We run chilled and ambient warehouses with our own repair crew. We need a battery pallet shuttle that a forklift carries from lane to lane, each supplied with a short rack lane, three pallets deep.

1. Quantity: 300 sets a year, at a middle price. We pay for the repairs, so wearing parts must be easy to buy and change.
2. Load: 1500 kg on our plastic pallets, 1200 mm across the lane, 1100 deep, 150 high and 19 kg. Loaded, they sag up to 10 mm between their seats.
3. Raise the pallet at least 25 mm clear of its seats within 4 s, and hold it with the power off.
4. Travel at 0.9 m/s or more empty and 0.6 m/s loaded.
5. Work 8 hours on a charge at 30 pallets an hour, 20 m each way on average; deeper lanes will follow with the same rails. Our chargers suit 26 V packs and give 12 A.
6. The shuttle takes no more than 250 mm of height under the pallet and weighs under 300 kg.
7. Fit our uprights: 90 mm wide, 70 deep, inner faces 1350 apart, slots at 75 pitch.
8. Our forks are 120 mm wide at 480 centres. They need 75 mm of free height under the shuttle at the lane's entry.
9. Drivers set pallets down up to 60 mm off centre. They must end within 30 mm.
10. Stop before the next pallet and the lane's ends. If that fails at full loaded speed, the lane must hold the shuttle. It obeys our 433 MHz hand controls, and can be stopped and switched off at either end.
11. Work from 0 to 40 °C with dew, dust and scraps of film.
12. Change the battery without tools. Reach the electrics from above, with only covers removed.
13. The maker is a rack builder with a plate and sheet shop. New moulds, dies and rolls must stay few, and a small crew assembles with hand tools.

The designer's answer:

**What has to fit under a pallet**

The height limit governs everything. Between the pallet's underside and the shuttle's lowest point I have 250 mm for wheels, a lift, two drives and a battery. I count heights from the face the wheels run on. The pallet rests at 188 and the shuttle's lowest point is at -35, so I use 223 mm.

The moving mass is 1500 kg of goods, 19 kg of pallet and about 230 kg of shuttle, some 1750 kg. Four wheels carry 437 kg each. On an uneven rail three may bear, at 583 kg each.

A full lifting table is the obvious layout, but it would cover the battery and the electrics. I lift with two strips instead, 178 mm wide and 792 apart between centres. The middle stays free for a flat cover at 131 with a battery hatch in it. Axles, lift shafts and both gearboxes all lie at height 60, and the motors lie across the body.

**Lifting, and staying up**

The goods, the pallet and about 50 kg of lifting frame weigh 15.4 kN. Four hydraulic cylinders would fit, but an off-centre load would raise them unevenly, and holding would depend on seals. Four screws need synchronising too, and dust reaches their threads. I choose four eccentrics on two shafts, with 20 mm of throw and so 40 mm of stroke. At the top the load passes through the shaft's axis and gives no torque, and the motor's spring brake secures it.

At mid stroke the torque is 15.4 kN x 20 mm = 308 N m. A 600 W servo motor of 1.9 N m drives a 250:1 planetary gearbox rated at 340 N m, of which about 320 remains after the chains' loss. With equal sprockets that would leave only 4% in hand. So the gearbox's sprockets have 14 teeth and the shafts' 18, which cuts the torque at the gearbox to 240 N m. At 3000 rpm the shafts' half turn takes 3.2 s.

One 10B chain runs to each shaft. Each pulls 154 N m / 45.7 mm = 3.4 kN, less than a sixth of its breaking load. The two pulls oppose each other on the gearbox bearing.

Bought needle rollers on the eccentrics run in level slots of 15 mm wear-steel tracks under the strips. The eccentrics are turned from 42CrMo4.

A sagging pallet doesn't press over the tracks. It bears on the strips' inner edges, nearly 90 mm further in. At 3.7 kN a corner that twists each strip end with about 330 N m. So each strip is a closed box, a 4 mm channel with a 2 mm floor, and two 8 mm yokes under the centre cover join the strips. A yoke's post is 48 mm wide: 330 N m over 3070 mm³ is 107 MPa, with 14 mm radii at its corners. Four pins in bronze bushes take the level forces.

**Rolling and steering**

Hub motors would put four sealed drives where the wear is. One driven axle needs one motor and one chain, and uses the same motor as the lift. With a 15:1 gearbox and 15 to 19 teeth the reduction is 19, which gives 0.99 m/s on 120 mm wheels.

Rolling at 2% takes 340 N. Speeding up at 0.3 m/s² adds 525 N. The motor gives 1.9 x 19 x 0.92 / 0.06 = 550 N continuously and 1100 N at its peak, so it starts above its rating for a little over 2 s. The controller limits the speed to 0.95 m/s empty and 0.7 m/s loaded.

The wheels stand outside the side plates, 59 mm beyond the bearings. 4.3 kN x 59 mm on a 35 mm axle is 60 MPa, or 80 on three wheels. Smooth C45 endures about 250 MPa in rotating bending, and about half that under a bearing ring. That lets me use plain C45 bar and one stock flanged bearing, UCF207, in all eight places. The wheels are bought with hard polyurethane treads, rated 700 kg, and come off sideways. Four acetal guide rollers face the rail webs with 1 mm of gap. Their lower edges are cones, which lead the shuttle in as a truck lowers it.

**A body made of plate**

With 300 kg allowed, aluminium isn't needed. The chassis is S235 plate, laser-cut and welded: 10 mm sides, 5 mm ends, 6 mm bulkheads and a 3 mm belly. Threads that must line up are cut after welding, in one jig. New tooling comes to four items: a mould for the rubber bumpers, a steel-rule die for the hatch gasket, an embossing tool for the treads' raised bars and rolls for the rail.

Two rubber pads, 120 mm wide and 484 apart, lie under the belly for the forks. They reach 5 mm lower than the aerial, so the shuttle can be put down on them.

**The lane and its ends**

Two 3.9 m rails a set make 2.3 km a year, before any deeper lanes. Folding such lengths would be slow, so the rail is roll-formed from 4 mm S355 and galvanised. One section gives the running flange, the guiding web and the pallet's seat. Box beams carry it, and folded arms hold its web to gauge. The entry's beam lies 75 mm lower than the other rail beams, to make room for the forks. Leaning guides above the rails centre the pallet.

At a friction of 0.3 a full pallet slides across the forks with 0.3 x 14.9 kN = 4.5 kN. Midway between a guide's two lugs, 1050 mm apart, that makes 1180 N m, and the bare 3 mm angle would yield at less than a sixth of it. A 40 x 30 x 4 mm tube of S355, welded along its back between the lugs, brings the stress down to about 215 MPa.

A loaded overrun at 0.7 m/s brings 0.5 x 1750 x 0.7² = 429 J. Two polyurethane buffers of 400 J each meet the corner blocks, behind which ribs lead the push into the side plates.

**Seeing, stopping and power**

From 0.99 m/s the shuttle would need 1.63 m to stop at 0.3 m/s². The corner sensors range on the end stop plates from 1.8 m, which leaves 1.68 m to the buffers, and so only about 50 mm in hand. Hence the limit of 0.95 m/s: it takes 1.50 m and leaves 0.18 m. Loaded, it needs 0.82 m, and a laser sensor sees the next pallet from 1.08 m down to 0.38 m. An odometer on the idle axle, free of drive slip, counts the rest.

Each end has a stop button, a reset button, a lamp and a power switch. Either stop button acts through a two-channel safety relay, which takes the torque off both drives and lets the brakes close.

The battery holds 26 V x 60 Ah = 1560 Wh, or 195 W over 8 hours. I estimate 145 W for the stated duty. At 12 A it charges in about 5 hours. All wiring stays on the chassis, and no cable crosses a moving joint. The belly has drain holes against dew. The circuit boards need a varnish too, which isn't in the model yet.

**Building and repairing it**

The welded chassis gets its lift bearings and bulkhead fittings first, then both drive units, axles, shafts and chains. Wheels, eccentrics and end faces follow. The lifting frame is lowered in as one piece. Its tracks have gates that pass over the bare eccentric pins, and the rollers, pushed on from the side, then lock it. Last come the control plate, wired on the bench, and the battery.

For service, four knurled screws free the hatch, and the battery lifts out by two bows. With the hatch off, ten screws free the centre cover, and the control plate lifts out with the lift in place.

Plain screws would free the centre sensors' brackets only from the end faces. So M4 x 16 screws, threaded into the end plates and set with threadlocker, hold the fascias there and stand inside as studs. Each bracket comes off by two nuts, and lifts out over the lowered yoke.

**Check against the brief**

- Payload of 1500 kg: to be tested. By calculation the lift gearbox has a third in hand, 320 N m against 240, before friction in the guides. The yokes' 107 MPa comes at every lift, so the fatigue of their corners and welds has to be worked out before release.
- Sag of 10 mm: met. The lowered strips pass 8.5 mm under the seats' level, and the pallet hangs about 6 mm there. Much softer pallets would drag.
- Lift: met, 31.5 mm clear before the pallet's own droop, in 3.2 s plus ramps. The 6.5 mm above the limit covers that droop, which is about 1 mm for an even load borne at the strips' inner edges. It holds without power.
- Speed: met, 0.95 and 0.7 m/s.
- 8 hours: to be tested, above all near 0 °C.
- Charging at 26 V and 12 A: met, through a 15 A socket in about 5 hours.
- Height: met, 223 mm. Mass: about 230 kg, an estimate to be weighed.
- Three pallets deep: met, with 2.58 m of travel between the buffers. The lane fits the 1350 mm opening, the 90 x 70 mm uprights and their slots at 75 pitch.
- Forks: met, 88 mm free, but only at the entry.
- Centring: met by calculation. The guides catch a pallet 68 mm off and leave it within 26 mm, and their tubes bear a full pallet's side force.
- Stopping: to be tested. On paper the distances suffice, with 0.18 m in hand from the empty limit of 0.95 m/s. Overrun: met on energy, 429 J against 800 J; the rack's joints and floor anchors are to be tested.
- Stop and power switches at both ends: met. Radio: a 433 MHz receiver is fitted; its pairing with the hand controls is to be tested.
- Dew, dust, scraps of film and heat at 40 °C: to be tested.
- Battery change without tools: met. Electrics from above: met for the control gear and the four centre sensors, but missed for the four corner sensors and the aerial, which come out from below. May these come out from below, with the shuttle on stands?
- Wearing parts: partly met. Wheels, track rollers, chains and bearings are stock types; guide rollers, tracks, tread plates and the chain shoe come from the maker, and a lift bearing can be changed only with the lifting frame out. The maker supplies drawings of those four, for any machine shop. Will the buyer accept lifting the frame out for bearings that make half a turn a lift?
- Tooling: met, four items. Price: not costed, which must be done before release.

One more weak spot is the bearing units. They have no dowels: a gauge ring centres them and bolt friction holds them, so fitters must keep the seats free of paint and use a torque wrench.

I hold the release for the yokes' fatigue sums, the costing, the boards' varnish and the buyer's two answers. If either answer is no, those sensors or bearings need new mounts, which have to be worked out and which the model doesn't have.

design.py (build123d, millimetres) builds the pieces and their assembly, and ends with product, the parts list, where each made piece names the folder of its shop programs. Its other words: bodies: what moves as one, the first standing still; joins: how the copies of a body hold; joints: a tree, each at 0 in the pose drawn; stops: copies that meet at the end of a range; loops: pins that close a linkage; couples: gears, screws, belts and cables; followers: pushed along until they touch; cables: drawn only; order: each copy with the way it comes from, and how far; show: about six seconds of the product at work; stands: false if it is held, hung or bolted down; mounted: what a wall, door or bench holds; along: threaded on before the wire is fixed; carries: the load of its use; yearly: how many are made in a year; spec: the ratings, loads, sizes and flows of such a product; drives: what moves each axis; tools: tool points with their payload; unit: two parts of one bought reducer or screw. Part 1 of 5:

FILE: design.py
"""Two-way pallet shuttle for 1500 kg, standing under a pallet in its lane.

x runs across the lane and y along it, with end A at -y. Heights are given above the rails' running face.
A servo motor drives the rear axle by chain. A second one turns two shafts whose four eccentrics raise the strips.
Two yokes under the centre cover join the strips into one frame.
"""
import math

from build123d import *


# ---- axes
AXIS_Z = 60  # axles, lift shafts and both gearboxes lie in one plane
AXLE_Y = 400  # half the wheelbase
THROW = 20  # of the eccentrics: half the stroke
LIFT_CHAIN = dict(pitch=15.875, roller=10.16, inner=9.65, link=13.28, pin=5.08, width=19.6, plate=14.73, waist=11.8, tooth=9.1)  # 10B-1
TRAVEL_CHAIN = dict(pitch=12.7, roller=8.51, inner=7.75, link=11.3, pin=4.45, width=17, plate=11.81, waist=9.4, tooth=7.2)  # 08B-1
LIFT_TEETH, OUTPUT_TEETH, PINION_TEETH, AXLE_TEETH = 18, 14, 15, 19  # the lift gearbox's output has fewer than the shafts, which spares it
LIFT_TURN = 180 * LIFT_TEETH / OUTPUT_TEETH  # of the output, for half a turn of the shafts
SHORT_LINKS, LONG_LINKS, TRAVEL_LINKS = 30, 72, 46
SHORT_SPAN, LONG_SPAN, TRAVEL_SPAN = 110.66, 444.38, 184  # what the chains' links give
LIFT_Y = (SHORT_SPAN + LONG_SPAN) / 2
LIFT_MOTOR_Y = SHORT_SPAN - LIFT_Y
TRAVEL_MOTOR_Y = AXLE_Y - TRAVEL_SPAN
INNER_CHAIN_X, OUTER_CHAIN_X = 260, 290
LIFT_RATIO, TRAVEL_RATIO = 250, 15

# ---- chassis
LENGTH = 1100
WIDTH, BODY_W = 970, 750
BELLY_Z, BELLY_T = -20, 3
SHOULDER_UNDER, SHOULDER_Z, COVER_Z = 68, 123, 131
END_T, SIDE_T, BULKHEAD_T, WALL_T, SHELF_T, SHEET_T, BRACKET_T = 5, 10, 6, 10, 8, 2, 3
FLOOR_Z, SIDE_TOP, RIB_TOP = BELLY_Z + BELLY_T, SHOULDER_Z - SHEET_T, COVER_Z - SHEET_T
END_Y, SIDE_X = LENGTH / 2, BODY_W / 2
INNER_X, INNER_Y = SIDE_X - SIDE_T, END_Y - END_T
WELD_STEP = 3  # the belly stands back from the sides for an outside fillet weld
SHOULDER_R = 8
NOTCH_IN, NOTCH_OUT, NOTCH_Z = 295, 305, 116  # takes the centre cover's flanges
BULKHEAD_Y, WALL_X = 340, 228  # their faces toward the centre bay
BULKHEAD_WINDOWS, BULKHEAD_WINDOW = [(-65, 76), (65, 76), (170, 76)], (76, 66)
CHAIN_WINDOW = (30, 104)
CRANK_HOLE, AXLE_HOLE, SHAFT_HOLE = 76, 86, 42  # an axle goes in with its sprocket on
VENT, VENT_PITCH, VENTS = (10, 60), 30, 12  # too narrow for a finger
TAPPED_T = 4  # sheet that takes M4 threads
SHELF_W, SHELF_L = 106, 79
LEDGE_L, LEDGE_Y, LEDGE_Z, LEDGE_GAP = 576, 36, 101, 80  # carries the cover and the pallet sensors
CORNER_RIB = (34, 40, 6)  # backs a corner block: across, along, and its blunt tips
FORK_PAD_X, FORK_PAD = 242, (120, 960, 15)  # for the forks, and to stand on: they reach lower than the aerial
DRAIN, DRAIN_X, DRAIN_YS = 10, 335, (-460, -200, 200, 460)  # in the belly
SEAM = 1  # between a shoulder cover and each end plate

# ---- covers
COVER_W, COVER_FLANGE = 596, 13
COVER_SCREW_X, COVER_SCREW_Y = (-277, -142, 0, 142, 277), 20
PEEP_X, PEEP = 98, (37, 14)  # slots for the pallet sensors
HATCH_X, HATCH, HATCH_SCREWS = 21, (402, 220), (290, 238)  # the opening over the battery and the way of its plug
HATCH_R, HATCH_LAP, HATCH_PLATE_R, GASKET_T, GASKET_SQUEEZE = 6, 18, 12, 3, 1
HATCH_PLATE = (HATCH[0] + 2 * HATCH_LAP, HATCH[1] + 2 * HATCH_LAP)
HATCH_Z = COVER_Z + GASKET_T - GASKET_SQUEEZE
SEAL_GRIP, SEAL_WALL, SEAL_BULB, SEAL_PINCH = 3.5, 1.5, 4, 0.2  # closes the gap between a shoulder cover and the centre cover
DECK_IN, DECK_SCREW_Y = 301, (-505, -150, 150, 505)
TRACK_WINDOW, WHEEL_WINDOW, PIN_WINDOW, YOKE_WINDOW = (23, 132), (64, 56), 30, (63, 16)
SKIRT_Y, SKIRT_RELIEF = 336, 6  # the shoulder's skirt ends short of the wheels, so that they come off sideways

# ---- end face
FASCIA, FASCIA_Z, FASCIA_R, FASCIA_T = (736, 126), 50, 28, 1.5
FASCIA_NOTCH_W, FASCIA_NOTCH_Z = 73, (26, 88)  # round the power switch and the upper window
BRACKET_SCREWS, FASCIA_SCREWS = [(-51, 94), (51, 94)], [(-51, 6.5), (51, 6.5), (326, 94)]
PLATE_AT, PLATE, PLATE_R, PLATE_T = (-234, 66), (244, 74), 24, 1
UPPER_AT, UPPER_WINDOW = (0, 108), (57, 26)
LOWER_AT, LOWER_WINDOW = (0, 60), (33, 19)
DISPLAY_AT, DISPLAY_WINDOW = (-82, 54), (38, 32)
FRAME = 4  # of white that the fascia leaves at each side of a window, and half as much above and below
CONTROL_X, CONTROL_Z, CONTROL_SLOT = (76, 127, 178), 77, (147, 44)
SWITCH_Z, KNOB_ANGLE = 1, 205
PANEL_HOLE, PANEL_THREAD = 22.3, 22  # IEC 60947-5-1 controls
BEZEL_D, BEZEL_H, CAP_D, COLLAR_D, KNOB = 35, 9, 24, 42, (48, 19, 20)
BUMPER_X, BUMPER_Z, BUMPER, BUMPER_R, BUMPER_HOLES = 242, 0, (185, 30, 34), 12, 144
BLOCK, BLOCK_SCREW_Z = (38, 30, 88), (-9, 57)  # corner blocks: they meet the buffers at the lane's ends
SLEEVE, SLEEVE_HOLE, SLEEVE_BORE = (5.3, 8, 12), 8.1, 11  # takes a screw's preload off a bumper or corner block
BLOCK_X, BLOCK_Z = SIDE_X + BLOCK[0] / 2, SHOULDER_UNDER - BLOCK[2] / 2
HOUSING_X, HOUSING = 449, (70, 28, 57)  # of a corner sensor
EYE_X, EYE_TOP, EYE_WINDOW, EYE_WALL, EYE_POCKET = 460, 46, (31, 15), 6, 39
HOUSING_SCREWS, HOUSING_SCREW_Y = 42, 14
DIMPLE_X, DIMPLE_Z, DIMPLE = 468, 58, (5, 3)  # a small hole above the window
AERIAL_AT, AERIAL = (-339, -522), (25, 50, 10)

# ---- lifting strips
STRIP_X, STRIP_W, STRIP_Z, STRIP_TOP, STRIP_T = 396, 178, 128, 175, 4
STRIP_NOTCH = (8, 16)  # in the inner corner at each end: high, and along the flange
TREAD_W, TREAD_LIP, TREAD_T = 164, 6, 3
STUD, STUD_H, STUD_PITCH, STUD_COUNT = (24, 4), 1.5, 40, (4, 27)  # raised bars against slipping
TREAD_SCREWS = [(x, y) for x in (-40, 40) for y in (-520, -160, 160, 520)]
PAD_W, PAD_T = 160, 10
PAD_Z = STRIP_TOP - STRIP_T - PAD_T
FLOOR_T, FLOOR_CORNER, STRIP_FLOOR_Z = 2, 10, 133  # closes a strip into a box that doesn't twist
YOKE_Y, YOKE_T, YOKE_BAR, YOKE_POST = 460, 8, (15, 75), (312, 360)  # its bar from z to z, its posts from x to x
YOKE_SLOT, YOKE_SLOT_PITCH, YOKE_SLOTS = (90, 26), 120, 5
YOKE_R = 14  # where a post meets the bar and its head: the whole moment passes these corners at every lift
PIN_X, PIN_Y, PIN_D, PIN_L = 399, 505, 25, 105
PIN_PLAY = 0.3  # more than the frame bends under load
PIN_COLLAR, PIN_PAD_W, PIN_PAD_Z, PIN_HOLE = (35, 6), 50, 151, 13.5  # each pin is set to its bush, up to 1.75 each way
GUIDE, GUIDE_Z, GUIDE_SCREWS, GUIDE_SEAT = (48, 66, 36), 80, 48, 40
BUSH_D, BUSH_L, BUSH_FLANGE = 32, 25, (39, 3.5)
TRACK_L, TRACK_T, TRACK_Z, TRACK_TENON, TRACK_SCREWS = 124, 15, 7, (40, 8), 84
TRACK_SLOT, TRACK_CUTOUT, TRACK_CUTOUT_Z = (94, 47.3), (84, 50), 106
TRACK_GATE, GATE_LEAD = 22, 3  # in the slot's floor, which bears no load: the eccentric's pin comes in here as the frame is lowered
MORTISE_PLAY = (1.8, 1)  # the tracks' plate comes up to 1.3 over its thickness
TAB_PLAY = 0.3
FLOOR_L = 2 * YOKE_Y - YOKE_T - TAB_PLAY  # a strip's floor runs from yoke to yoke

# ---- shafts and wheels
FIT = 0.02  # h6 pin in an H7 bore
SHAFT_PLAY, SHAFT_LEAD = 0.05, 0.4  # f7: the long shafts slide through bearings and sprockets
# Stock bearing units. A split gauge ring between the shaft and the side plate's hole centres each while its four M12 are drawn to 80 N m.
# On its bare seat their friction holds 21 kN, against 6 kN at most.
UCF207 = dict(side=117, hub=90, bolts=92, hole=14, flange=16, high=34, middle=19, bore=35, seat=72, ring=42.9, short=17.5, outer=20, rim=46.1, end=7)
BEARING_GRUB, BEARING_GRUB_PITCH, BEARING_GRUB_ANGLES = (8, 7), 1, (-100, 20)  # two set screws lock each unit to its shaft
LIFT_D = AXLE_D = UCF207["bore"]  # 60 MPa of rotating bending in an axle at full load, 80 on three wheels
KEYS = {19: (6, 6, 3.5), 20: (6, 6, 3.5), 35: (10, 8, 5)}  # DIN 6885: width, height and depth in the shaft
KEY_L, WHEEL_KEY_L, OUTPUT_KEY_L, KEY_ROOM = 25, 40, 56, 0.3
SPROCKET_KEYWAY = (250, 321)  # of a lift shaft: long enough to drop a key in beside its sprocket
AXLE_KEYWAY = (252, 288)
CRANK_X, CRANK_D, CRANK_L, SOCKET_L = 366, 70, 36, 26
CRANK_PIN_D, CRANK_PIN_L, CRANK_KEYWAY, CRANK_GRUB_Z, CUTTER_R = 20, 29, 24, 17, 3
ROLLER_D, ROLLER_W = 47, 25  # NATR20 track roller
CLIP_T, CLIP_GROOVE = 1.2, (19, 1.3)  # DIN 471
SHAFT_END = CRANK_X + SOCKET_L
ROLLER_X = CRANK_X + CRANK_L
TRACK_X = ROLLER_X + ROLLER_W / 2
WHEEL_D, WHEEL_W, TREAD_DEPTH = 120, 60, 10  # 440 kg on each at full load, and 585 when only three of them bear
HUB_D, HUB_L, HUB_WEB, HUB_RIM, HUB_SCREWS, HUB_THREAD_L = 62, 50, 20, 7, 48, 14
HUB_X = 423  # clear of the bearing: the end washer alone holds the hub, so no screw draws on the balls
AXLE_END, END_WASHER = HUB_X + HUB_L, (70, 6)
GUIDE_ROLLER_X, GUIDE_ROLLER_Y, GUIDE_ROLLER_Z, GUIDE_ROLLER = 464, 500, 88, (60, 20)
GUIDE_BEARING, GUIDE_RING = (15, 35, 11), 21.4  # 6202
GUIDE_SETTING = 4  # a guide roller is set to the rails, so far each way
GUIDE_CONE = (8, 10)  # leads the shuttle in when it is lowered between the rails
GUIDE_ROLLER_BORE = GUIDE_BEARING[1] - 0.08
BORE_CLIP_T, BORE_GROOVE = 1.5, (37, 1.6)  # DIN 472
POST_FOOT, POST_NECK = (25, 10), 20
SHELF_Z = SHOULDER_UNDER + SHELF_T
GUIDE_BEARING_Z = GUIDE_ROLLER_Z + (GUIDE_ROLLER[1] - GUIDE_BEARING[2]) / 2
LEAD_IN = 0.5

# ---- drives
MOTOR_SIDE, MOTOR_PILOT, MOTOR_PCD, MOTOR_SHAFT, MOTOR_FLANGE = 80, 70, 90, (19, 35), 10
MOTOR_L, BRAKE_L, ENCODER_L, MOTOR_KEY_Z = 112, 36, 27, 19
MOTOR_PLUG = (52, 15)  # the power and brake sockets: up from the axis, and to each side
NOSE_L = 20
LIFT_BOX = dict(face=(120, 120), flange=20, barrel=110, length=170, pilot=80, bolts=(92, 92), screw=10, slot=11, plate=10, shaft=35, reach=88,
                shoulder=INNER_CHAIN_X - LIFT_CHAIN["tooth"] / 2 - WALL_X)
TRAVEL_BOX = dict(face=(112, 82), flange=12, barrel=74, length=125, pilot=60, bolts=(96, 68), screw=6, slot=8, plate=8, shaft=20, reach=57,
                  shoulder=INNER_CHAIN_X - TRAVEL_CHAIN["tooth"] / 2 - WALL_X)
LIFT_SPROCKET = dict(chain=LIFT_CHAIN, teeth=LIFT_TEETH, tips=98.3, bore=LIFT_D, hub=70, length=30)
OUTPUT_SPROCKET = dict(chain=LIFT_CHAIN, teeth=OUTPUT_TEETH, tips=78, bore=LIFT_BOX["shaft"], hub=52, length=30)
AXLE_SPROCKET = dict(chain=TRAVEL_CHAIN, teeth=AXLE_TEETH, tips=82.4, bore=AXLE_D, hub=60, length=28)
PINION = dict(chain=TRAVEL_CHAIN, teeth=PINION_TEETH, tips=66.2, bore=TRAVEL_BOX["shaft"], hub=45, length=22)  # its hub is faced short: the long lift chain passes it with the shoe right up
TAKE_UP = 6  # each gearbox slides in slots, to tighten the travel chain or the short lift chain
SHOE_Y, SHOE, SHOE_R, SHOE_BACK, SHOE_FOOT = 30, (64, 70, 50), 120, 38, 28
SHOE_SCREWS, SHOE_SCREW_Z, SHOE_LIFT = 40, 22, 62  # its lift takes up 17 of the long chain: 1% of wear in both chains
SHOE_Z = 12.4  # right under the long chain's lower run, which slopes from the output down to the rear shaft's sprocket
LUG, LUG_Z, JACK_X, JACK_L, JACK_NUT_H = (32, 30), 104, 257, 100, 6.8
TARGET_X, TARGET_D, TARGET_T, TARGET_TIP, SENSE_R = -185, 56, 12, 20, 38
PROX_X, PROX_L, PROX_GAP = -203, 50, 2
PROX_BRACKET, PROX_FOOT, PROX_SCREW = (78, 104), 36, (-224, 30)
ODOMETER_X, ODOMETER_RING, ODOMETER_HEAD, ODOMETER_SCREWS = -150, (58, 14), (30, 16, 38), 18
ODOMETER_GAP, ODOMETER_SETTING, ODOMETER_LUG = 1, 3, (40, 26)  # the head is set to the ring with a feeler gauge, so far each way
ODOMETER_Y, ODOMETER_TOP = ODOMETER_RING[0] / 2 + ODOMETER_GAP + ODOMETER_HEAD[1] / 2 - AXLE_Y, AXIS_Z + ODOMETER_HEAD[2] / 2

# ---- electrics
EYE, EYE_HOLES, EYE_HOLE_Y = (31.5, 21, 12), 25.4, 17
PEEP_TOP = 125
RANGER, RANGER_HOOD, RANGER_EYE, RANGER_SCREWS = (56, 32, 51), (55, 21, 22), 30, (44, 26)  # laser distance sensor
RANGER_TILT, RANGER_OVERHANG = 12, 18  # it looks up at the face of the next pallet, from 1080 to 380 ahead; the odometer counts the rest
SENSOR_BRACKET_W, SENSOR_BRACKET_Z, SENSOR_NOTCH = 114, 66, (68, 92)
SENSOR_BRACKET_FLAT, SENSOR_BRACKET_SLOPE = 31, 24
GLAND_Y, GLAND_Z = 485, 22
BOX, BOX_Z, BOX_SCREWS, BOX_SPIGOT, PORT_PITCH, PORTS = (190, 24, 30), 8, 160, 26, 15, 12  # junction box
GROMMET_AT, GROMMET_HOLE = (-290, 8), 20
BATTERY_AT, BATTERY, BATTERY_PLAY = (55, 30), (320, 200, 130), 2
GRIP_WELL = (80, 112, 41)  # under each bow: 50 of room for the fingers
TRAY_X, TRAY_FLANGE, TRAY_STOP_H = -113, 33, 30
TRAY_MIDDLE = (WALL_X + TRAY_X) / 2
PLUG, PLUG_NOSE, PLUG_GRIP, PLUG_Z = (40, 46, 20), (20, 38, 14), 0.06, 96
PANEL_X, PANEL, PANEL_T, PANEL_Z, PANEL_SCREWS = -212, (164, 480), 5, -12, (144, 460)  # the control plate lifts straight out between the shoulder covers
PANEL_TOP = PANEL_Z + PANEL_T
SERVO_X, SERVO_Y, SERVO, SERVO_SCREWS = -212, 200, (150, 40, 80), [(-35, 26), (55, -26)]
CONVERTER = (90, 25, 76)  # on the rear bulkhead, in the holes that take the switch bracket on the front one
DUCT_X, DUCT, DUCT_SCREWS = -342, (26, 290, 60), 240  # it stays on the belly, with the harness
DIN_X, DIN_Y, DIN_L, DIN_SCREWS = -247, -72, 180, 150  # EN 60715 rail, 35 x 7.5
PLC_Y, PLC, RADIO_Y, RADIO, SAFETY_Y, SAFETY = -104, (90, 110, 52), -29, (90, 36, 52), 3, (90, 22.5, 96)
POWER_X, POST_Y, CONTACTOR_Y, SHUNT_Y, FUSE_Y = -164, -118, -45, 35, 105
POWER_SCREWS, POWER_FOOT = 54, 66
STUD_GAP, FUSE_TOP, CONTACTOR_TOP, SHUNT_HOLE_Z = 32, 24, 56, 24
BOARD_T, BOARD_HOLE, HEADER_H = 1.6, 3.2, 8
RELAY_AT, RELAY_BOARD, RELAY_HOLES, RELAY_STANDOFF = (DIN_X, 96), (90, 140), (80, 130), 12
RELAY_PLUGS = {"supply": (34, 53), "converter": (34, 37), "contactor": (34, 13), "brakes": (34, -12), "drives": (34, -39),
               "end A": (-34, -32), "end B": (-34, 32), "plc": (0, -45), "safety relay": (0, -61)}
DISPLAY_BOARD_AT, DISPLAY_BOARD, DISPLAY_HOLES, DISPLAY_STANDOFF = (-98, 54), (76, 72), (66, 62), 16
DISPLAY_PLUG, DIGITS, DIGIT_PITCH = (-12, -26), (37, 31, 13), 17

# ---- lane and pallet
RUN = 720  # the running face above the floor
RAIL_L, RAIL_T, RAIL_H, WEB_X, LIP_X, LIP_H, RAIL_TOP_X = 3900, 4, 188, 495, 416, 48, 545
RAIL_HOLE, RAIL_PITCH, WEB_ROW_Z, LIP_ROW_Z = (9, 12), 50, 124, -32
RAIL_KNEE, RAIL_FLARE = 162, 20  # above this height the web leans out, and leads the shuttle in
LANE_Y, UPRIGHT_YS = -670, (-2420, -1370, -120, 1130)  # the rails' middle, and the frames from the entry on
BACK_Y = 2380
FRAME_YS = (*UPRIGHT_YS, BACK_Y)
UPRIGHT_X, UPRIGHT, UPRIGHT_PITCH, UPRIGHT_SLOT, UPRIGHT_SLOTS = 720, (90, 70, 1140), 75, (34, 15), 54
FOOT_PLATE, ANCHORS, ANCHOR_HOLE = (170, 120, 5), 134, 14
ANCHOR_D, ANCHOR_DEPTH = 12, 85  # in the feet's holes, and so deep in the concrete
BEAM, BEAM_TOPS, BOLT_X = (50, 55), (-LIP_H, -260), 720
TIE, TIE_END, TIE_ZS, SHORT_TIE_Z = (30, 40), 20, (282, -475), 5
DIAGONAL_ZS = (-640, -100)  # in each bay, from a foot to the next rail beam: three a side share a buffer's 9.8 kN
BRACE_ZS, BRACE_D, BRACE_FLAT = (-585, 335), 22, (100, 4, 30)  # the cross in the last frame
ENTRY_TOP = BEAM_TOPS[0] - UPRIGHT_PITCH  # the entry's beam leaves the forks 88 under the shuttle
SADDLE_X, SADDLE_L = 459, 62  # under a rail's running flange
SADDLE_FACE = LIP_X + RAIL_T  # the rail's lip is screwed to it: four M8 of 14 kN each take a buffer's push into the beams
SADDLE_PLATE = SADDLE_X - SADDLE_L / 2 - SADDLE_FACE
ARM_H, ARM_T, ARM_FLANGE, ARM_X = 70, 5, 62, 745
STOP_T, STOP_X, STOP_TOP = 10, 412, 184  # a plate across each end of a rail: the corner sensors range on it, and slow the shuttle
TONGUE_X, TONGUE_Z, CHEEK = 344, (-50, 76), (6, 120, 36)
BUFFER_X, BUFFER_Z, BUFFER, BUFFER_STUD = 388, 32, (80, 80), 30  # two take a loaded overrun, 430 J at 0.7 m/s
ENTRY_GUIDE_AT, ENTRY_GUIDE, ENTRY_GUIDE_T, ENTRY_GUIDE_LEAN = (624, -1932.5, 328), (30, 1250, 110), 3, 24  # centres a pallet as it is set down
GUIDE_LUG_Z, GUIDE_TUBE = 370, (30, 40, 4)  # the tube bears a full pallet's side force of 4.5 kN midway between the lugs
PALLET, PALLET_DECK, FORK_X, FORK_W = (1200, 1100, 150), 22, 275, 274
PALLET_RIM, PALLET_SEAM, PALLET_STEP = 10, 3, 2
PALLET_PLUG, PALLET_PLUGS = (30, 1), [(s * x, y) for s in (-1, 1) for x, y in ((485, -480), (485, 0), (485, 480), (252, -308), (252, 308))]  # against slipping
GRID_HOLE, GRID_PITCH, GRID_COUNT = (18, 56), (42, 88), (19, 11)
CELL, CELL_PITCH, CELL_COUNT = (46, 128), (50, 132), (5, 8)

# ---- fasteners
PITCH = {3: 0.5, 4: 0.7, 5: 0.8, 6: 1, 8: 1.25, 10: 1.5, 12: 1.75}
CLEAR = {3: 3.4, 4: 4.5, 5: 5.5, 6: 6.6, 8: 9, 10: 11, 12: 13.5}
SINK = 2.24  # ISO 10642 head, times the thread
SOCKET_HEAD = {3: (5.5, 2.5), 4: (7, 3), 5: (8.5, 4), 6: (10, 5), 8: (13, 6), 10: (16, 8), 12: (18, 10)}
BUTTON_HEAD = {4: (7.6, 2.2, 2.5), 5: (9.5, 2.75, 3), 6: (10.5, 3.3, 4), 8: (14, 4.4, 5), 10: (17.5, 5.5, 6)}
STANDOFF_D, CLINCH_D = {3: 4.2, 5: 7.1}, 6.4
WASHER = {3: (3.2, 7, 0.5), 5: (5.3, 10, 1), 10: (10.5, 20, 2)}
GLAND_THREAD = 16

UP, DOWN, RIGHT, LEFT, BACK, FRONT = (0, 0, 1), (0, 0, -1), (1, 0, 0), (-1, 0, 0), (0, 1, 0), (0, -1, 0)
FOOT = (Align.CENTER, Align.CENTER, Align.MIN)
HEAD = (Align.CENTER, Align.CENTER, Align.MAX)
CUT = Mode.SUBTRACT


# ================================================================ shared features

def on(x, y, z, way=UP, across=None):
    """A place whose z axis points along way, and whose x axis points up if way lies level."""
    return Plane((x, y, z), across or (RIGHT if way[2] else UP), way).location


def outline(corners, plane=Plane.XY):
    """A sketch through corners (u, v), or (u, v, radius) where they are round."""
    with BuildSketch(plane) as sketch:
        Polygon(*[c[:2] for c in corners], align=None)
        for u, v, radius in [c for c in corners if len(c) == 3]:
            fillet(sketch.vertices().sort_by_distance((u, v, 0))[0], radius)
    return sketch.sketch


def mirrored(half):
    """The corners of an outline that is symmetric about u = 0, from those of its right half."""
    return half + [(-c[0], *c[1:]) for c in reversed(half)]


def angle_section(a, b, t, r):
    """An angle of sheet with its heel at the origin, and legs a along u and b along v (either may be negative)."""
    tu, tv = math.copysign(t, a), math.copysign(t, b)
    return [(0, 0, r + t), (a, 0), (a, tv), (tu, tv, r), (tu, b), (0, b)]


def channel_section(width, flange, t):
    """A channel of sheet with its back on v = 0 and its flanges down."""
    return mirrored([(width / 2, 0, 2 * t), (width / 2, -flange), (width / 2 - t, -flange), (width / 2 - t, -t, t)])


def turn(profile, mode=Mode.ADD):
    """Revolves a half section (radius, z) about z."""
    revolve(outline(profile, Plane.XZ), Axis.Z, mode=mode)


def tap(d, depth):
    """A blind tapped hole at each current location, drilled three pitches deeper than its thread."""
    core, drilled = (d - PITCH[d]) / 2, depth + 3 * PITCH[d]
    Cylinder(d / 2, depth, align=HEAD, mode=CUT)
    Cylinder(core, drilled, align=HEAD, mode=CUT)
    with Locations((0, 0, -drilled)):
        Cone(0, core, core / math.tan(math.radians(59)), align=HEAD, mode=CUT)


def hexagon(flats, z, depth, mode=Mode.ADD):
    with BuildSketch(Plane.XY.offset(z)) as sketch:
        RegularPolygon(flats / 2, 6, major_radius=False)
    extrude(sketch.sketch, amount=depth, mode=mode)


def pair(distance):
    return (-distance / 2, distance / 2)


def grid(u, v, centre=(0, 0)):
    return [(centre[0] + a, centre[1] + b) for a in pair(u) for b in pair(v)]


# ---- screw patterns
BUMPER_SCREWS = [(x + s, BUMPER_Z) for x in pair(2 * BUMPER_X) for s in pair(BUMPER_HOLES)]
FOOT_SCREWS = ([(SERVO_X + u, y + v) for y in pair(2 * SERVO_Y) for u, v in SERVO_SCREWS]
               + [(POWER_X + x, y) for y in (POST_Y, CONTACTOR_Y, SHUNT_Y, FUSE_Y) for x in pair(POWER_SCREWS)])
DUCT_HOLES, DIN_HOLES = [(DUCT_X, y) for y in pair(DUCT_SCREWS)], [(DIN_X, DIN_Y + y) for y in pair(DIN_SCREWS)]
HATCH_HOLES = grid(*HATCH_SCREWS, (TRAY_MIDDLE - HATCH_X, 0))  # from the opening's middle
MOTOR_HOLES = grid(MOTOR_PCD / math.sqrt(2), MOTOR_PCD / math.sqrt(2))

# ================================================================ chassis: one weldment, MIG fillets, powder coated white

def make_belly_pan():
    with BuildPart() as pan:
        with BuildSketch():
            Rectangle(BODY_W - 2 * WELD_STEP, 2 * INNER_Y)
            with Locations(*grid(*PANEL_SCREWS, (PANEL_X, 0))):
                Circle(STANDOFF_D[5] / 2, mode=CUT)
            with Locations(AERIAL_AT):
                Circle(6.25, mode=CUT)  # for the aerial's M12 stud
            with Locations(*DUCT_HOLES):
                Circle(2, mode=CUT)  # M4
            with Locations(*[(x, y) for x in pair(2 * DRAIN_X) for y in DRAIN_YS]):
                Circle(DRAIN / 2, mode=CUT)
            with Locations(BATTERY_AT), GridLocations(0, BATTERY[1] + BATTERY_PLAY - DRAIN, 1, 2):
                Circle(DRAIN / 2, mode=CUT)  # they drain the battery's tray
        extrude(amount=BELLY_T)
    return pan.part


def make_side_plate():
    with BuildPart() as plate:
        with BuildSketch(Plane.YZ):
            with Locations((0, FLOOR_Z)):
                Rectangle(2 * INNER_Y, SIDE_TOP - FLOOR_Z, align=(Align.CENTER, Align.MIN))
            for y, hole, screw in ((LIFT_Y, CRANK_HOLE, CLEAR[12]), (AXLE_Y, AXLE_HOLE, 12)):  # the axles' bearings take M12 threads
                with Locations((-y, AXIS_Z), (y, AXIS_Z)):
                    Circle(hole / 2, mode=CUT)
                    with GridLocations(UCF207["bolts"], UCF207["bolts"], 2, 2):
                        Circle(screw / 2, mode=CUT)
            with Locations((0, AXIS_Z)), GridLocations(VENT_PITCH, 0, VENTS, 1):
                SlotOverall(VENT[1], VENT[0], rotation=90, mode=CUT)  # for the drives' heat and the buzzer's sound
            with Locations(*[(y + s, GUIDE_Z + GUIDE[2] / 2) for y in pair(2 * PIN_Y) for s in pair(GUIDE_SCREWS)]):
                Circle(4, mode=CUT)  # M8
            with Locations(*[(y, GLAND_Z) for y in pair(2 * GLAND_Y)]):
                Circle(GLAND_THREAD / 2, mode=CUT)
        extrude(amount=SIDE_T)
        with Locations(*[(SIDE_T / 2, y, SIDE_TOP) for y in DECK_SCREW_Y]):
            tap(5, 10)
    return plate.part


def make_end_plate():
    """Its outer face lies on y = 0. A tab behind each corner block takes that block's screws."""
    tab = SIDE_X + BLOCK[0] - 2
    with BuildPart() as plate:
        with BuildSketch(Plane.XZ):
            add(outline(mirrored([(tab, BELLY_Z, 2), (tab, SHOULDER_UNDER), (WIDTH / 2, SHOULDER_UNDER), (WIDTH / 2, SHOULDER_Z, SHOULDER_R),
                                  (NOTCH_OUT, SHOULDER_Z, 3), (NOTCH_OUT, NOTCH_Z, 3), (NOTCH_IN, NOTCH_Z, 3), (NOTCH_IN, RIB_TOP, 3)])))
            for place, size in ((UPPER_AT, UPPER_WINDOW), (LOWER_AT, LOWER_WINDOW), (DISPLAY_AT, DISPLAY_WINDOW)):
                with Locations(place):
                    RectangleRounded(*size, 1, mode=CUT)
            with Locations((0, SWITCH_Z), *[(x, CONTROL_Z) for x in CONTROL_X]):
                Circle(PANEL_HOLE / 2, mode=CUT)
            with Locations(*BRACKET_SCREWS, *FASCIA_SCREWS):
                Circle(2, mode=CUT)  # M4; the brackets' screws stand inside as studs
            with Locations(*BUMPER_SCREWS, *[(x, z) for x in pair(2 * BLOCK_X) for z in BLOCK_SCREW_Z]):
                Circle(2.5, mode=CUT)  # M5
            with Locations(*grid(*DISPLAY_HOLES, DISPLAY_BOARD_AT)):
                Circle(STANDOFF_D[3] / 2, mode=CUT)
        extrude(amount=-END_T)
    return plate.part


def make_bulkhead():
    with BuildPart() as plate:
        with BuildSketch(Plane.XZ):
            add(outline(mirrored([(INNER_X, FLOOR_Z), (INNER_X, SIDE_TOP), (NOTCH_OUT, SIDE_TOP), (NOTCH_OUT, NOTCH_Z, 3),
                                  (NOTCH_IN, NOTCH_Z, 3), (NOTCH_IN, RIB_TOP, 3)])))
            with Locations(*BULKHEAD_WINDOWS):
                RectangleRounded(*BULKHEAD_WINDOW, 15, mode=CUT)
            with Locations((INNER_CHAIN_X, AXIS_Z)):
                RectangleRounded(*CHAIN_WINDOW, 6, mode=CUT)
            with Locations((0, BOX_Z)):
                Circle(BOX_SPIGOT / 2 + 0.25, mode=CUT)
            with Locations(GROMMET_AT):
                Circle(GROMMET_HOLE / 2, mode=CUT)
            with Locations(*[(x, BOX_Z) for x in pair(BOX_SCREWS)]):
                Circle(CLEAR[4] / 2, mode=CUT)
            with Locations(*[(PROX_SCREW[0], AXIS_Z + z) for z in pair(2 * PROX_SCREW[1])]):
                Circle(2.5, mode=CUT)  # M5
        extrude(amount=BULKHEAD_T / 2, both=True)
    return plate.part


def make_drive_wall():
    """Carries both gearboxes, and keeps the chains away from the wiring."""
    with BuildPart() as wall:
        with BuildSketch(Plane.YZ):
            with Locations((0, FLOOR_Z)):
                Rectangle(2 * BULKHEAD_Y, RIB_TOP - FLOOR_Z, align=(Align.CENTER, Align.MIN))
            with Locations((-LIFT_Y, AXIS_Z), (LIFT_Y, AXIS_Z)):
                Circle(SHAFT_HOLE / 2, mode=CUT)
            for y, box in ((LIFT_MOTOR_Y, LIFT_BOX), (TRAVEL_MOTOR_Y, TRAVEL_BOX)):
                with Locations((y, AXIS_Z)):
                    SlotCenterToCenter(TAKE_UP, box["pilot"] + TAB_PLAY, mode=CUT)
                    with GridLocations(*box["bolts"][::-1], 2, 2):
                        SlotCenterToCenter(TAKE_UP, box["slot"], mode=CUT)
            with Locations(*[(SHOE_Y + y, SHOE_SCREW_Z + SHOE_LIFT / 2) for y in pair(SHOE_SCREWS)]):
                SlotCenterToCenter(SHOE_LIFT, CLEAR[8], rotation=90, mode=CUT)
        extrude(amount=WALL_T)
    return wall.part


def make_corner_shelf():
    """From the side plate (x = 0) and the end plate (y = 0); it is turned over for the other hand."""
    with BuildPart() as shelf:
        with BuildSketch():
            add(outline([(0, 0), (0, -SHELF_L), (SHELF_W, -SHELF_L, 8), (SHELF_W, 0)]))
            with Locations((PIN_X - SIDE_X, PIN_Y - INNER_Y)):
                Circle(PIN_WINDOW / 2, mode=CUT)
            with Locations((SHELF_W, GUIDE_ROLLER_Y - INNER_Y)):
                SlotCenterToCenter(2 * (SIDE_X + SHELF_W - GUIDE_ROLLER_X + GUIDE_SETTING), CLEAR[8], mode=CUT)  # open, so that the roller slides out
            with Locations(*[(HOUSING_X - SIDE_X + x, END_T - HOUSING_SCREW_Y) for x in pair(HOUSING_SCREWS)]):
                Circle(CLEAR[5] / 2, mode=CUT)
        extrude(amount=SHELF_T / 2, both=True)
    return shelf.part


def make_corner_rib():
    """From the side plate (x = 0) and the end plate (y = 0); it leads a buffer's push into the side plate."""
    across, along, tip = CORNER_RIB
    with BuildPart() as rib:
        extrude(outline([(0, 0), (0, -along), (tip, -along), (across, -tip), (across, 0)]), amount=SHELF_T / 2, both=True)
    return rib.part


def make_cover_ledge():
    """Its heel lies on the x axis, its top on z = 0. It is welded to the end plate from below, so that the cover lies flat."""
    with BuildPart() as ledge:
        extrude(outline(angle_section(END_T - LEDGE_Y, LEDGE_Z - RIB_TOP, TAPPED_T, TAPPED_T), Plane.YZ), amount=LEDGE_L / 2, both=True)
        with BuildSketch():
            RectangleRounded(LEDGE_GAP, 24, 2)  # room for the distance sensor
        extrude(amount=LEDGE_Z - RIB_TOP, mode=CUT)
        with Locations(*[(x, COVER_SCREW_Y - LEDGE_Y, 0) for x in COVER_SCREW_X]):
            Hole(2, TAPPED_T)  # M4
        with Locations(*[on(x + s, 0, PEEP_TOP - EYE_HOLE_Y - RIB_TOP, BACK) for x in pair(2 * PEEP_X) for s in pair(EYE_HOLES)]):
            Hole(1.5, TAPPED_T)  # M3
    return ledge.part


def make_battery_wall():
    """One side of the battery's tray; its flange carries the cover and takes the hatch's screws. Its heel lies on the x axis."""
    with BuildPart() as wall:
        extrude(outline(angle_section(TRAY_FLANGE, FLOOR_Z - RIB_TOP, BRACKET_T, BRACKET_T), Plane.YZ), amount=(WALL_X - TRAY_X) / 2, both=True)
        with Locations(*[(x, (HATCH_SCREWS[1] - BATTERY[1]) / 2 - BATTERY_PLAY, 0) for x in pair(HATCH_SCREWS[0])]):
            Hole(CLINCH_D / 2, BRACKET_T)
    return wall.part


def make_battery_stop():
    with BuildPart() as stop:
        with BuildSketch(Plane.YZ):
            Rectangle(BATTERY[1] + 2 * BATTERY_PLAY, TRAY_STOP_H, align=(Align.CENTER, Align.MIN))
        extrude(amount=BRACKET_T / 2, both=True)
    return stop.part


def make_jack_lug():
    with BuildPart() as lug:
        with BuildSketch():
            add(outline([(0, -LUG[1] / 2), (LUG[0], -LUG[1] / 2, 8), (LUG[0], LUG[1] / 2, 8), (0, LUG[1] / 2)]))
            with Locations((JACK_X - WALL_X - WALL_T, 0)):
                Circle(CLEAR[8] / 2, mode=CUT)
        extrude(amount=SHELF_T)
    return lug.part


def make_odometer_lug():
    """Is welded to the front bulkhead at y = 0, from above. The odometer's head hangs under it, in slots that run toward the ring."""
    half, reach = ODOMETER_LUG[0] / 2, ODOMETER_LUG[1]
    with BuildPart() as lug:
        with BuildSketch():
            add(outline(mirrored([(half, -reach, 4), (half, 0)])))
            with Locations((0, ODOMETER_Y + BULKHEAD_Y + BULKHEAD_T)), GridLocations(ODOMETER_SCREWS, 0, 2, 1):
                SlotCenterToCenter(2 * ODOMETER_SETTING, CLEAR[4], rotation=90, mode=CUT)
        extrude(amount=TAPPED_T)
    return lug.part


def make_fork_pad():
    """Its top, which is bonded to the belly, lies on z = 0. Its ends slope at 45 degrees, so that a fork's tip rides under them."""
    width, length, t = FORK_PAD
    with BuildPart() as pad:
        extrude(outline(mirrored([(length / 2 - t, -t), (length / 2, 0)]), Plane.YZ), amount=width / 2, both=True)
    return pad.part


# ================================================================ covers and end faces

def make_shoulder_cover():
    """Its heel lies on the y axis."""
    edge = WIDTH / 2
    with BuildPart() as cover:
        extrude(outline(angle_section(DECK_IN - edge, SHOULDER_UNDER - SHOULDER_Z, SHEET_T, SHEET_T), Plane.XZ), amount=INNER_Y - SEAM, both=True)
        with BuildSketch():
            with Locations((TRACK_X - edge, -LIFT_Y), (TRACK_X - edge, LIFT_Y)):
                RectangleRounded(*TRACK_WINDOW, 3)
            for x, y, (depth, width) in ((edge, AXLE_Y, WHEEL_WINDOW), (DECK_IN, YOKE_Y, YOKE_WINDOW)):
                with Locations((x - edge, -y), (x - edge, y)):
                    RectangleRounded(2 * depth, width, 3)
            with Locations(*[(0, y) for y in pair(END_Y + SKIRT_Y)]):
                Rectangle(2 * SKIRT_RELIEF, END_Y - SKIRT_Y)
            with Locations((PIN_X - edge, -PIN_Y), (PIN_X - edge, PIN_Y)):
                Circle(PIN_WINDOW / 2)
            with Locations(*[(SIDE_X - SIDE_T / 2 - edge, y) for y in DECK_SCREW_Y]):
                Circle(CLEAR[5] / 2)
        extrude(amount=SHOULDER_UNDER - SHOULDER_Z, mode=CUT)
    return cover.part


def make_centre_cover():
    with BuildPart() as cover:
        extrude(outline(channel_section(COVER_W, COVER_FLANGE, SHEET_T), Plane.XZ), amount=END_Y, both=True)
        with BuildSketch():
            with Locations((HATCH_X, BATTERY_AT[1])):
                RectangleRounded(*HATCH, HATCH_R)
                with Locations(*HATCH_HOLES):
                    Circle(CLEAR[6] / 2)
            with Locations(*grid(2 * PEEP_X, LENGTH - 2 * LEDGE_Y - EYE[2])):
                RectangleRounded(*PEEP, 3)
            with Locations(*[(x, y) for x in COVER_SCREW_X for y in pair(LENGTH - 2 * COVER_SCREW_Y)]):
                Circle(CLEAR[4] / 2)
        extrude(amount=-SHEET_T, mode=CUT)
    return cover.part


def make_battery_hatch():
    """It laps over its opening. Its four knurled screws stay in it when they are undone, and it is lifted by them."""
    with BuildPart() as hatch:
        with BuildSketch():
            RectangleRounded(*HATCH_PLATE, HATCH_PLATE_R)
            with Locations(*HATCH_HOLES):
                Circle(CLEAR[5] / 2, mode=CUT)
        extrude(amount=SHEET_T)
    return hatch.part


def make_hatch_gasket():
    """Closed-cell foam, bonded to the centre cover: a dam round the opening, on which the hatch is drawn down."""
    with BuildPart() as gasket:
        with BuildSketch():
            RectangleRounded(*HATCH_PLATE, HATCH_PLATE_R)
            RectangleRounded(*HATCH, HATCH_R, mode=CUT)
            with Locations(*HATCH_HOLES):
                Circle(CLEAR[6] / 2, mode=CUT)
        extrude(amount=GASKET_T)
    return gasket.part


def fascia(display):
    """Its back lies on y = 0. End A shows the display; end B carries the charging socket there."""
    with BuildPart() as sheet:
        with BuildSketch(Plane.XZ):
            with Locations((0, FASCIA_Z)):
                RectangleRounded(*FASCIA, FASCIA_R)
            for z, side in zip(FASCIA_NOTCH_Z, (Align.MAX, Align.MIN)):
                with Locations((0, z)):
                    RectangleRounded(FASCIA_NOTCH_W, FASCIA[1], 7, align=(Align.CENTER, side), mode=CUT)
            with Locations(LOWER_AT):
                RectangleRounded(LOWER_WINDOW[0] + 2 * FRAME, LOWER_WINDOW[1] + FRAME, 2, mode=CUT)
            with Locations(DISPLAY_AT):
                if display:
                    RectangleRounded(DISPLAY_WINDOW[0] + 2 * FRAME, DISPLAY_WINDOW[1] + FRAME, 2, mode=CUT)
                else:
                    Circle(PANEL_HOLE / 2, mode=CUT)
            with Locations((CONTROL_X[1], CONTROL_Z)):
                SlotOverall(*CONTROL_SLOT, mode=CUT)
            with Locations(*BRACKET_SCREWS, *FASCIA_SCREWS):
                Circle(CLEAR[4] / 2, mode=CUT)
            with Locations(*BUMPER_SCREWS):
                Circle(CLEAR[5] / 2, mode=CUT)
        extrude(amount=FASCIA_T)
    return sheet.part


def make_fascia_a():
    return fascia(display=True)


def make_fascia_b():
    return fascia(display=False)


def make_name_plate():
    with BuildPart() as plate:
        with BuildSketch(Plane.XZ):
            RectangleRounded(*PLATE, PLATE_R)
        extrude(amount=PLATE_T)
    return plate.part


def make_bumper():
    """It stands further out than the corner blocks and the power switch."""
    with BuildPart() as bumper:
        with BuildSketch():
            SlotOverall(*BUMPER[:2])
        extrude(amount=BUMPER[2], taper=1)
        fillet(bumper.edges().group_by(Axis.Z)[-1], BUMPER_R)
        with Locations(*[(x, 0, BUMPER[2]) for x in pair(BUMPER_HOLES)]):
            CounterBoreHole(SLEEVE_HOLE / 2, SLEEVE_BORE / 2, BUMPER[2] - SLEEVE[2])
    return bumper.part


def make_corner_block():
    """Its back lies on z = 0 and its length along x."""
    with BuildPart() as block:
        with BuildSketch():
            RectangleRounded(BLOCK[2], BLOCK[0], 2)
        extrude(amount=BLOCK[1])
        with Locations(*[(z - BLOCK_Z, 0, BLOCK[1]) for z in BLOCK_SCREW_Z]):
            CounterBoreHole(SLEEVE_HOLE / 2, SLEEVE_BORE / 2, BLOCK[1] - SLEEVE[2])
    return block.part


def sensor_housing(hand):
    """Its face lies on y = 0 and its top on z = 0. The sensor goes in from below, behind the window."""
    x, ceiling = hand * (EYE_X - HOUSING_X), EYE_TOP - SHOULDER_UNDER
    with BuildPart() as housing:
        with BuildSketch(Plane.XZ):
            RectangleRounded(HOUSING[0], HOUSING[2], 1, align=(Align.CENTER, Align.MAX))
            with Locations((x, ceiling)):
                RectangleRounded(*EYE_WINDOW, CUTTER_R, align=(Align.CENTER, Align.MAX), mode=CUT)  # round corners
        extrude(amount=-HOUSING[1])
        with BuildSketch(Plane.XZ.offset(-EYE_WALL)):
            with Locations((x, ceiling)):
                RectangleRounded(EYE_POCKET, HOUSING[2], CUTTER_R + 0.5, align=(Align.CENTER, Align.MAX))
        extrude(amount=-HOUSING[1], mode=CUT)
        with Locations(on(hand * (DIMPLE_X - HOUSING_X), 0, DIMPLE_Z - SHOULDER_UNDER, FRONT)):
            Hole(DIMPLE[0] / 2, DIMPLE[1])
        with Locations(*[(s, HOUSING_SCREW_Y, 0) for s in pair(HOUSING_SCREWS)]):
            tap(5, 10)
        with Locations(*[on(x + s, EYE_WALL + EYE_HOLE_Y, ceiling, DOWN) for s in pair(EYE_HOLES)]):
            tap(3, 8)
    return housing.part


def make_right_sensor_housing():
    return sensor_housing(1)


def make_left_sensor_housing():
    return sensor_housing(-1)


def ranger_seat():
    """Where the bracket's top starts to slope, with y down the slope."""
    return Pos(0, SENSOR_BRACKET_FLAT, TAPPED_T) * Rot(-RANGER_TILT, 0, 0)


def make_sensor_bracket():
    """Its heel lies on the x axis, against the end plate. The lower sensor hangs level under it; the distance sensor stands on its slope."""
    t, high = TAPPED_T, LEDGE_Z - SENSOR_BRACKET_Z
    knee = SENSOR_BRACKET_FLAT - t * math.tan(math.radians(RANGER_TILT / 2))
    tip = [tuple((ranger_seat() * Pos(0, SENSOR_BRACKET_SLOPE, z)).position)[1:] for z in (-t, 0)]
    with BuildPart() as bracket:
        section = [(0, 0, 2 * t), (knee, 0, t), *tip, (SENSOR_BRACKET_FLAT, t, 2 * t), (t, t, t), (t, high), (0, high)]
        extrude(outline(section, Plane.YZ), amount=SENSOR_BRACKET_W / 2, both=True)
        with BuildSketch(Plane.XZ):
            with Locations((0, SENSOR_NOTCH[1] - SENSOR_BRACKET_Z)):
                RectangleRounded(SENSOR_NOTCH[0], UPPER_WINDOW[1], 3, align=(Align.CENTER, Align.MIN))
            with Locations(*[(x, z - SENSOR_BRACKET_Z) for x, z in BRACKET_SCREWS]):
                Circle(CLEAR[4] / 2)
        extrude(amount=-TAPPED_T, mode=CUT)
        with Locations(*[(x, EYE_HOLE_Y, t) for x in pair(EYE_HOLES)]):
            Hole(1.5, t)  # M3
        with Locations(*[ranger_seat() * Pos(x, RANGER_SCREWS[1] - RANGER_OVERHANG, 0) for x in pair(RANGER_SCREWS[0])]):
            Hole(CLEAR[4] / 2, t)
    return bracket.part


# ================================================================ lifting frame: one weldment of two strips and two yokes

def make_strip_channel():
    """Its top lies on z = 0, and +x is its outer side."""
    with BuildPart() as channel:
        extrude(outline(channel_section(STRIP_W, STRIP_TOP - STRIP_Z, STRIP_T), Plane.XZ), amount=END_Y - STRIP_T, both=True)
        with BuildSketch():
            with Locations(*[(TRACK_X - STRIP_X, y + s) for y in pair(2 * LIFT_Y) for s in pair(TRACK_SCREWS)], *[(PIN_X - STRIP_X, y) for y in pair(2 * PIN_Y)]):
                Circle(12.5)  # over the screws in the pads
            with Locations(*TREAD_SCREWS):
                Circle(2)  # M4
        extrude(amount=-STRIP_T, mode=CUT)
        with Locations(*[(-STRIP_W / 2, y, STRIP_Z - STRIP_TOP) for y in pair(LENGTH - 2 * STRIP_T)]):
            Box(2 * STRIP_T, 2 * STRIP_NOTCH[1], 2 * STRIP_NOTCH[0], mode=CUT)
    return channel.part


def make_strip_cap():
    with BuildPart() as cap:
        extrude(outline(mirrored([(STRIP_W / 2, STRIP_Z - STRIP_TOP, 1), (STRIP_W / 2, 0, 2 * STRIP_T)]), Plane.XZ), amount=STRIP_T / 2, both=True)
        with Locations((-STRIP_W / 2, 0, STRIP_Z - STRIP_TOP)):
            Box(2 * STRIP_T, STRIP_T, 2 * STRIP_NOTCH[0], mode=CUT)
    return cap.part


def make_track_pad():
    with BuildPart() as pad:
        with BuildSketch():
            RectangleRounded(PAD_W, TRACK_L, 6)
            with Locations((TRACK_X - STRIP_X, 0)):
                Rectangle(TRACK_T + MORTISE_PLAY[0], TRACK_TENON[0] + MORTISE_PLAY[1], mode=CUT)
        extrude(amount=PAD_T)
        with Locations(*[(TRACK_X - STRIP_X, y, PAD_T) for y in pair(TRACK_SCREWS)]):
            CounterSinkHole(CLEAR[8] / 2, 8 * SINK / 2, counter_sink_angle=90)
    return pad.part


def make_pin_pad():
    """A bridge from the yoke to the strip's cap; the pin's screw lies above it."""
    with BuildPart() as pad:
        with BuildSketch():
            Rectangle(PIN_PAD_W, END_Y - STRIP_T - YOKE_Y - YOKE_T / 2)
            Circle(PIN_HOLE / 2, mode=CUT)
        extrude(amount=PAD_T)
    return pad.part

def make_strip_floor():
    """Stitch-welded between the channel's flanges, from its corners on, and welded along each end to a yoke; +x is its outer side.
    That seam and the one under the channel's top lead the strip's twist into the yoke. The corners stay open, and the yoke free of the flanges."""
    with BuildPart() as floor:
        with BuildSketch() as sheet:
            Rectangle(STRIP_W - 2 * STRIP_T - TAB_PLAY, FLOOR_L)
            chamfer(sheet.vertices(), FLOOR_CORNER)
            with Locations(*[(TRACK_X - STRIP_X, y) for y in pair(2 * LIFT_Y)]):
                RectangleRounded(*TRACK_WINDOW, 3, mode=CUT)
        extrude(amount=FLOOR_T)
    return floor.part


def make_yoke():
    (low, high), (inside, outside), top = YOKE_BAR, YOKE_POST, STRIP_TOP - STRIP_T
    far, corner = 2 * STRIP_X - inside, 2 * STRIP_T
    with BuildPart() as yoke:
        with BuildSketch(Plane.XZ):
            add(outline(mirrored([(outside, low, 20), (outside, STRIP_FLOOR_Z, YOKE_R), (far, STRIP_FLOOR_Z, 2),
                                  (far, top, corner), (inside, top, corner), (inside, high, YOKE_R)])))
            with Locations((0, (low + high) / 2)), GridLocations(YOKE_SLOT_PITCH, 0, YOKE_SLOTS, 1):
                SlotOverall(*YOKE_SLOT, mode=CUT)
        extrude(amount=YOKE_T / 2, both=True)
    return yoke.part


def tread_studs():
    """Where the raised bars lie, (x, y, angle): each is square to its neighbours."""
    columns, rows = STUD_COUNT
    return [((i - (columns - 1) / 2) * STUD_PITCH, (j - (rows - 1) / 2) * STUD_PITCH, 45 if (i + j) % 2 else 135) for i in range(columns) for j in range(rows)]


def make_tread_plate():
    with BuildPart() as stud:
        with BuildSketch():
            Rectangle(STUD[0] + 2 * STUD_H, STUD[1] + 2 * STUD_H)
        extrude(amount=STUD_H, taper=45)
    with BuildPart() as plate:
        Box(TREAD_W, LENGTH + 2 * TREAD_LIP, TREAD_T, align=FOOT)
        with Locations(*[(x, y, TREAD_T) for x, y in TREAD_SCREWS]):
            CounterSinkHole(CLEAR[4] / 2, 4 * SINK / 2, counter_sink_angle=90)
        for z, mode in ((TREAD_T, Mode.ADD), (0, CUT)):  # embossed from below
            with Locations(*[Pos(x, y, z) * Rot(0, 0, angle) for x, y, angle in tread_studs()]):
                add(stud.part, mode=mode)
    return plate.part


def track_plate(stock=0):
    """A track's outline and openings, with stock left in the roller's slot."""
    gate, slot_z = TRACK_GATE / 2, AXIS_Z - THROW
    with BuildPart() as plate:
        with BuildSketch(Plane.YZ):
            add(outline(mirrored([(TRACK_L / 2, TRACK_Z, 25), (TRACK_L / 2, PAD_Z), (TRACK_TENON[0] / 2, PAD_Z), (TRACK_TENON[0] / 2, PAD_Z + TRACK_TENON[1], 2)])))
            add(outline(mirrored([(gate + GATE_LEAD, TRACK_Z), (gate, TRACK_Z + GATE_LEAD), (gate, slot_z)])), mode=CUT)
            with Locations((0, slot_z)):
                SlotOverall(*[size - 2 * stock for size in TRACK_SLOT], mode=CUT)
            with Locations((0, TRACK_CUTOUT_Z)):
                RectangleRounded(*TRACK_CUTOUT, 15, mode=CUT)
        extrude(amount=TRACK_T / 2, both=True)
    return plate.part


def make_roller_track():
    """It is fitted to the frame on the bench: a loose tenon finds it in its pad, and two countersunk screws centre it.
    Its gate goes down over the eccentric's bare pin. The roller, pushed on from the side, then locks it and bears on the slot's roof."""
    with BuildPart() as track:
        add(track_plate())
        with Locations(*[(0, y, PAD_Z) for y in pair(TRACK_SCREWS)]):
            tap(8, 18)
    return track.part


def guide_pin_profile():
    """(radius, z) from the tip up; the collar seats on z = 0."""
    r, collar = (PIN_D - PIN_PLAY) / 2, PIN_COLLAR[0] / 2
    return [(r - 1.5, -PIN_L), (r, 4 - PIN_L), (r, -PIN_COLLAR[1]), (collar, -PIN_COLLAR[1]), (collar, 0)]


def make_guide_pin():
    with BuildPart() as pin:
        turn([(0, -PIN_L), *guide_pin_profile(), (0, 0)])
        tap(10, 22)
    return pin.part


def make_guide_block():
    """About the pin's axis; its -x face is screwed to the side plate."""
    with BuildPart() as block:
        with BuildSketch():
            RectangleRounded(*GUIDE[:2], 2)
        extrude(amount=GUIDE[2])
        with Locations((0, 0, GUIDE[2])):
            CounterSinkHole(BUSH_D / 2, BUSH_D / 2 + LEAD_IN, counter_sink_angle=90)
        with Locations(*[on(GUIDE[0] / 2, y, GUIDE[2] / 2, RIGHT) for y in pair(GUIDE_SCREWS)]):
            CounterBoreHole(CLEAR[8] / 2, 7, GUIDE[0] - GUIDE_SEAT)
    return block.part


# ================================================================ shafts, eccentrics and wheels

def keyways(middle, start, end):
    """(from, to) along a shaft: one for its sprocket, and one that runs out at each end. They lie in one line, which puts the eccentrics in phase."""
    return [(-end - 10, -start), middle, (start, end + 10)]


def lift_shaft_keyways():
    return keyways(SPROCKET_KEYWAY, CRANK_X - 5, SHAFT_END)


def axle_keyways():
    return keyways(AXLE_KEYWAY, AXLE_END - WHEEL_KEY_L - 6, AXLE_END)


def shaft(d, end, slots, thread):
    width, _, depth = KEYS[d]
    with BuildPart() as bar:
        Cylinder((d - SHAFT_PLAY) / 2, 2 * end)
        chamfer(bar.edges().filter_by(GeomType.CIRCLE), SHAFT_LEAD)
        with BuildSketch(Plane(on(d / 2, 0, 0, RIGHT))):
            for a, b in slots:
                with Locations(((a + b) / 2, 0)):
                    SlotOverall(b - a, width)
        extrude(amount=-depth, mode=CUT)
        with Locations(on(0, 0, end), on(0, 0, -end, DOWN)):
            tap(thread, 22)
    return bar.part


def make_lift_shaft():
    return shaft(LIFT_D, SHAFT_END, lift_shaft_keyways(), 8)


def make_axle():
    return shaft(AXLE_D, AXLE_END, axle_keyways(), 10)


def make_eccentric():
    """A socket for the shaft's end at z = 0, with its keyway toward +x, and the roller's pin on the other side of the axis."""
    with BuildPart() as crank:
        turn([(LIFT_D / 2 + LEAD_IN, 0), (CRANK_D / 2 - LEAD_IN, 0), (CRANK_D / 2, LEAD_IN), (CRANK_D / 2, CRANK_L),
              (0, CRANK_L), (0, SOCKET_L), (LIFT_D / 2, SOCKET_L), (LIFT_D / 2, LEAD_IN)])
        with BuildSketch():
            RectangleRounded(CRANK_KEYWAY, KEYS[LIFT_D][0], CUTTER_R, align=(Align.MIN, Align.CENTER))
        extrude(amount=SOCKET_L, mode=CUT)
        with Locations(on(CRANK_D / 2, 0, CRANK_GRUB_Z, RIGHT)):
            Hole(3, CRANK_D / 2)  # M6, on the key
        with Locations((0, 0, CRANK_L)):
            CounterSinkHole(CLEAR[8] / 2, 8 * SINK / 2, counter_sink_angle=90)
        with Locations((-THROW, 0, CRANK_L)):
            Cylinder((CRANK_PIN_D - FIT) / 2, CRANK_PIN_L, align=FOOT)
        chamfer(crank.edges().group_by(Axis.Z)[-1], LEAD_IN)
        with BuildSketch(Plane.XY.offset(CRANK_L + ROLLER_W)):
            with Locations((-THROW, 0)):
                Circle(CRANK_PIN_D / 2)
                Circle(CLIP_GROOVE[0] / 2, mode=CUT)
        extrude(amount=CLIP_GROOVE[1], mode=CUT)
    return crank.part


def make_end_washer():
    """It seats on the axle's end, and two screws draw the wheel's hub up to it."""
    with BuildPart() as washer:
        with BuildSketch():
            Circle(END_WASHER[0] / 2)
            Circle(CLEAR[10] / 2, mode=CUT)
            with GridLocations(0, HUB_SCREWS, 1, 2):
                Circle(CLEAR[6] / 2, mode=CUT)
        extrude(amount=END_WASHER[1])
    return washer.part


def make_guide_roller():
    """Its bearing is pressed in from below, against a shoulder, and a circlip keeps it there when the plastic is warm."""
    r, width, seat = GUIDE_ROLLER[0] / 2, GUIDE_ROLLER[1], GUIDE_ROLLER_BORE / 2
    shoulder, groove, clip = (width + GUIDE_BEARING[2]) / 2, BORE_GROOVE[0] / 2, GUIDE_BEARING_Z - GUIDE_ROLLER_Z
    with BuildPart() as roller:
        turn([(seat + 1, 0), (r - GUIDE_CONE[0], 0), (r, GUIDE_CONE[1]), (r, width - 2), (r - 2, width), (seat - 2, width), (seat - 2, shoulder), (seat, shoulder),
              (seat, clip), (groove, clip), (groove, clip - BORE_GROOVE[1]), (seat, clip - BORE_GROOVE[1]), (seat, 1)])
    return roller.part


def roller_post_profile():
    """(radius, z) of the outside, from the foot up. The bolt clamps the bearing's inner ring on the shoulder."""
    shoulder, seat = GUIDE_BEARING_Z - SHELF_Z, GUIDE_BEARING[0] / 2
    top = shoulder + GUIDE_BEARING[2] - LEAD_IN
    return [(POST_FOOT[0] / 2, 0), (POST_FOOT[0] / 2, POST_FOOT[1]), (POST_NECK / 2, POST_FOOT[1]),
            (POST_NECK / 2, shoulder), (seat, shoulder), (seat, top - LEAD_IN), (seat - LEAD_IN, top)]


def make_roller_post():
    profile = roller_post_profile()
    with BuildPart() as post:
        turn([*profile, (CLEAR[8] / 2, profile[-1][1]), (CLEAR[8] / 2, 0)])
    return post.part


def nut_plate(box):
    """Sits on a gearbox's nose, beyond the wall, and slides with it. Its holes are tapped for the gearbox's screws."""
    with BuildPart() as plate:
        with BuildSketch():
            RectangleRounded(*box["face"], 8)
            Circle((box["pilot"] + TAB_PLAY) / 2, mode=CUT)
            with GridLocations(*box["bolts"], 2, 2):
                Circle(box["screw"] / 2, mode=CUT)
        extrude(amount=box["plate"])
    return plate.part


def make_nut_plate():
    return nut_plate(TRAVEL_BOX)


def make_lift_nut_plate():
    return nut_plate(LIFT_BOX)
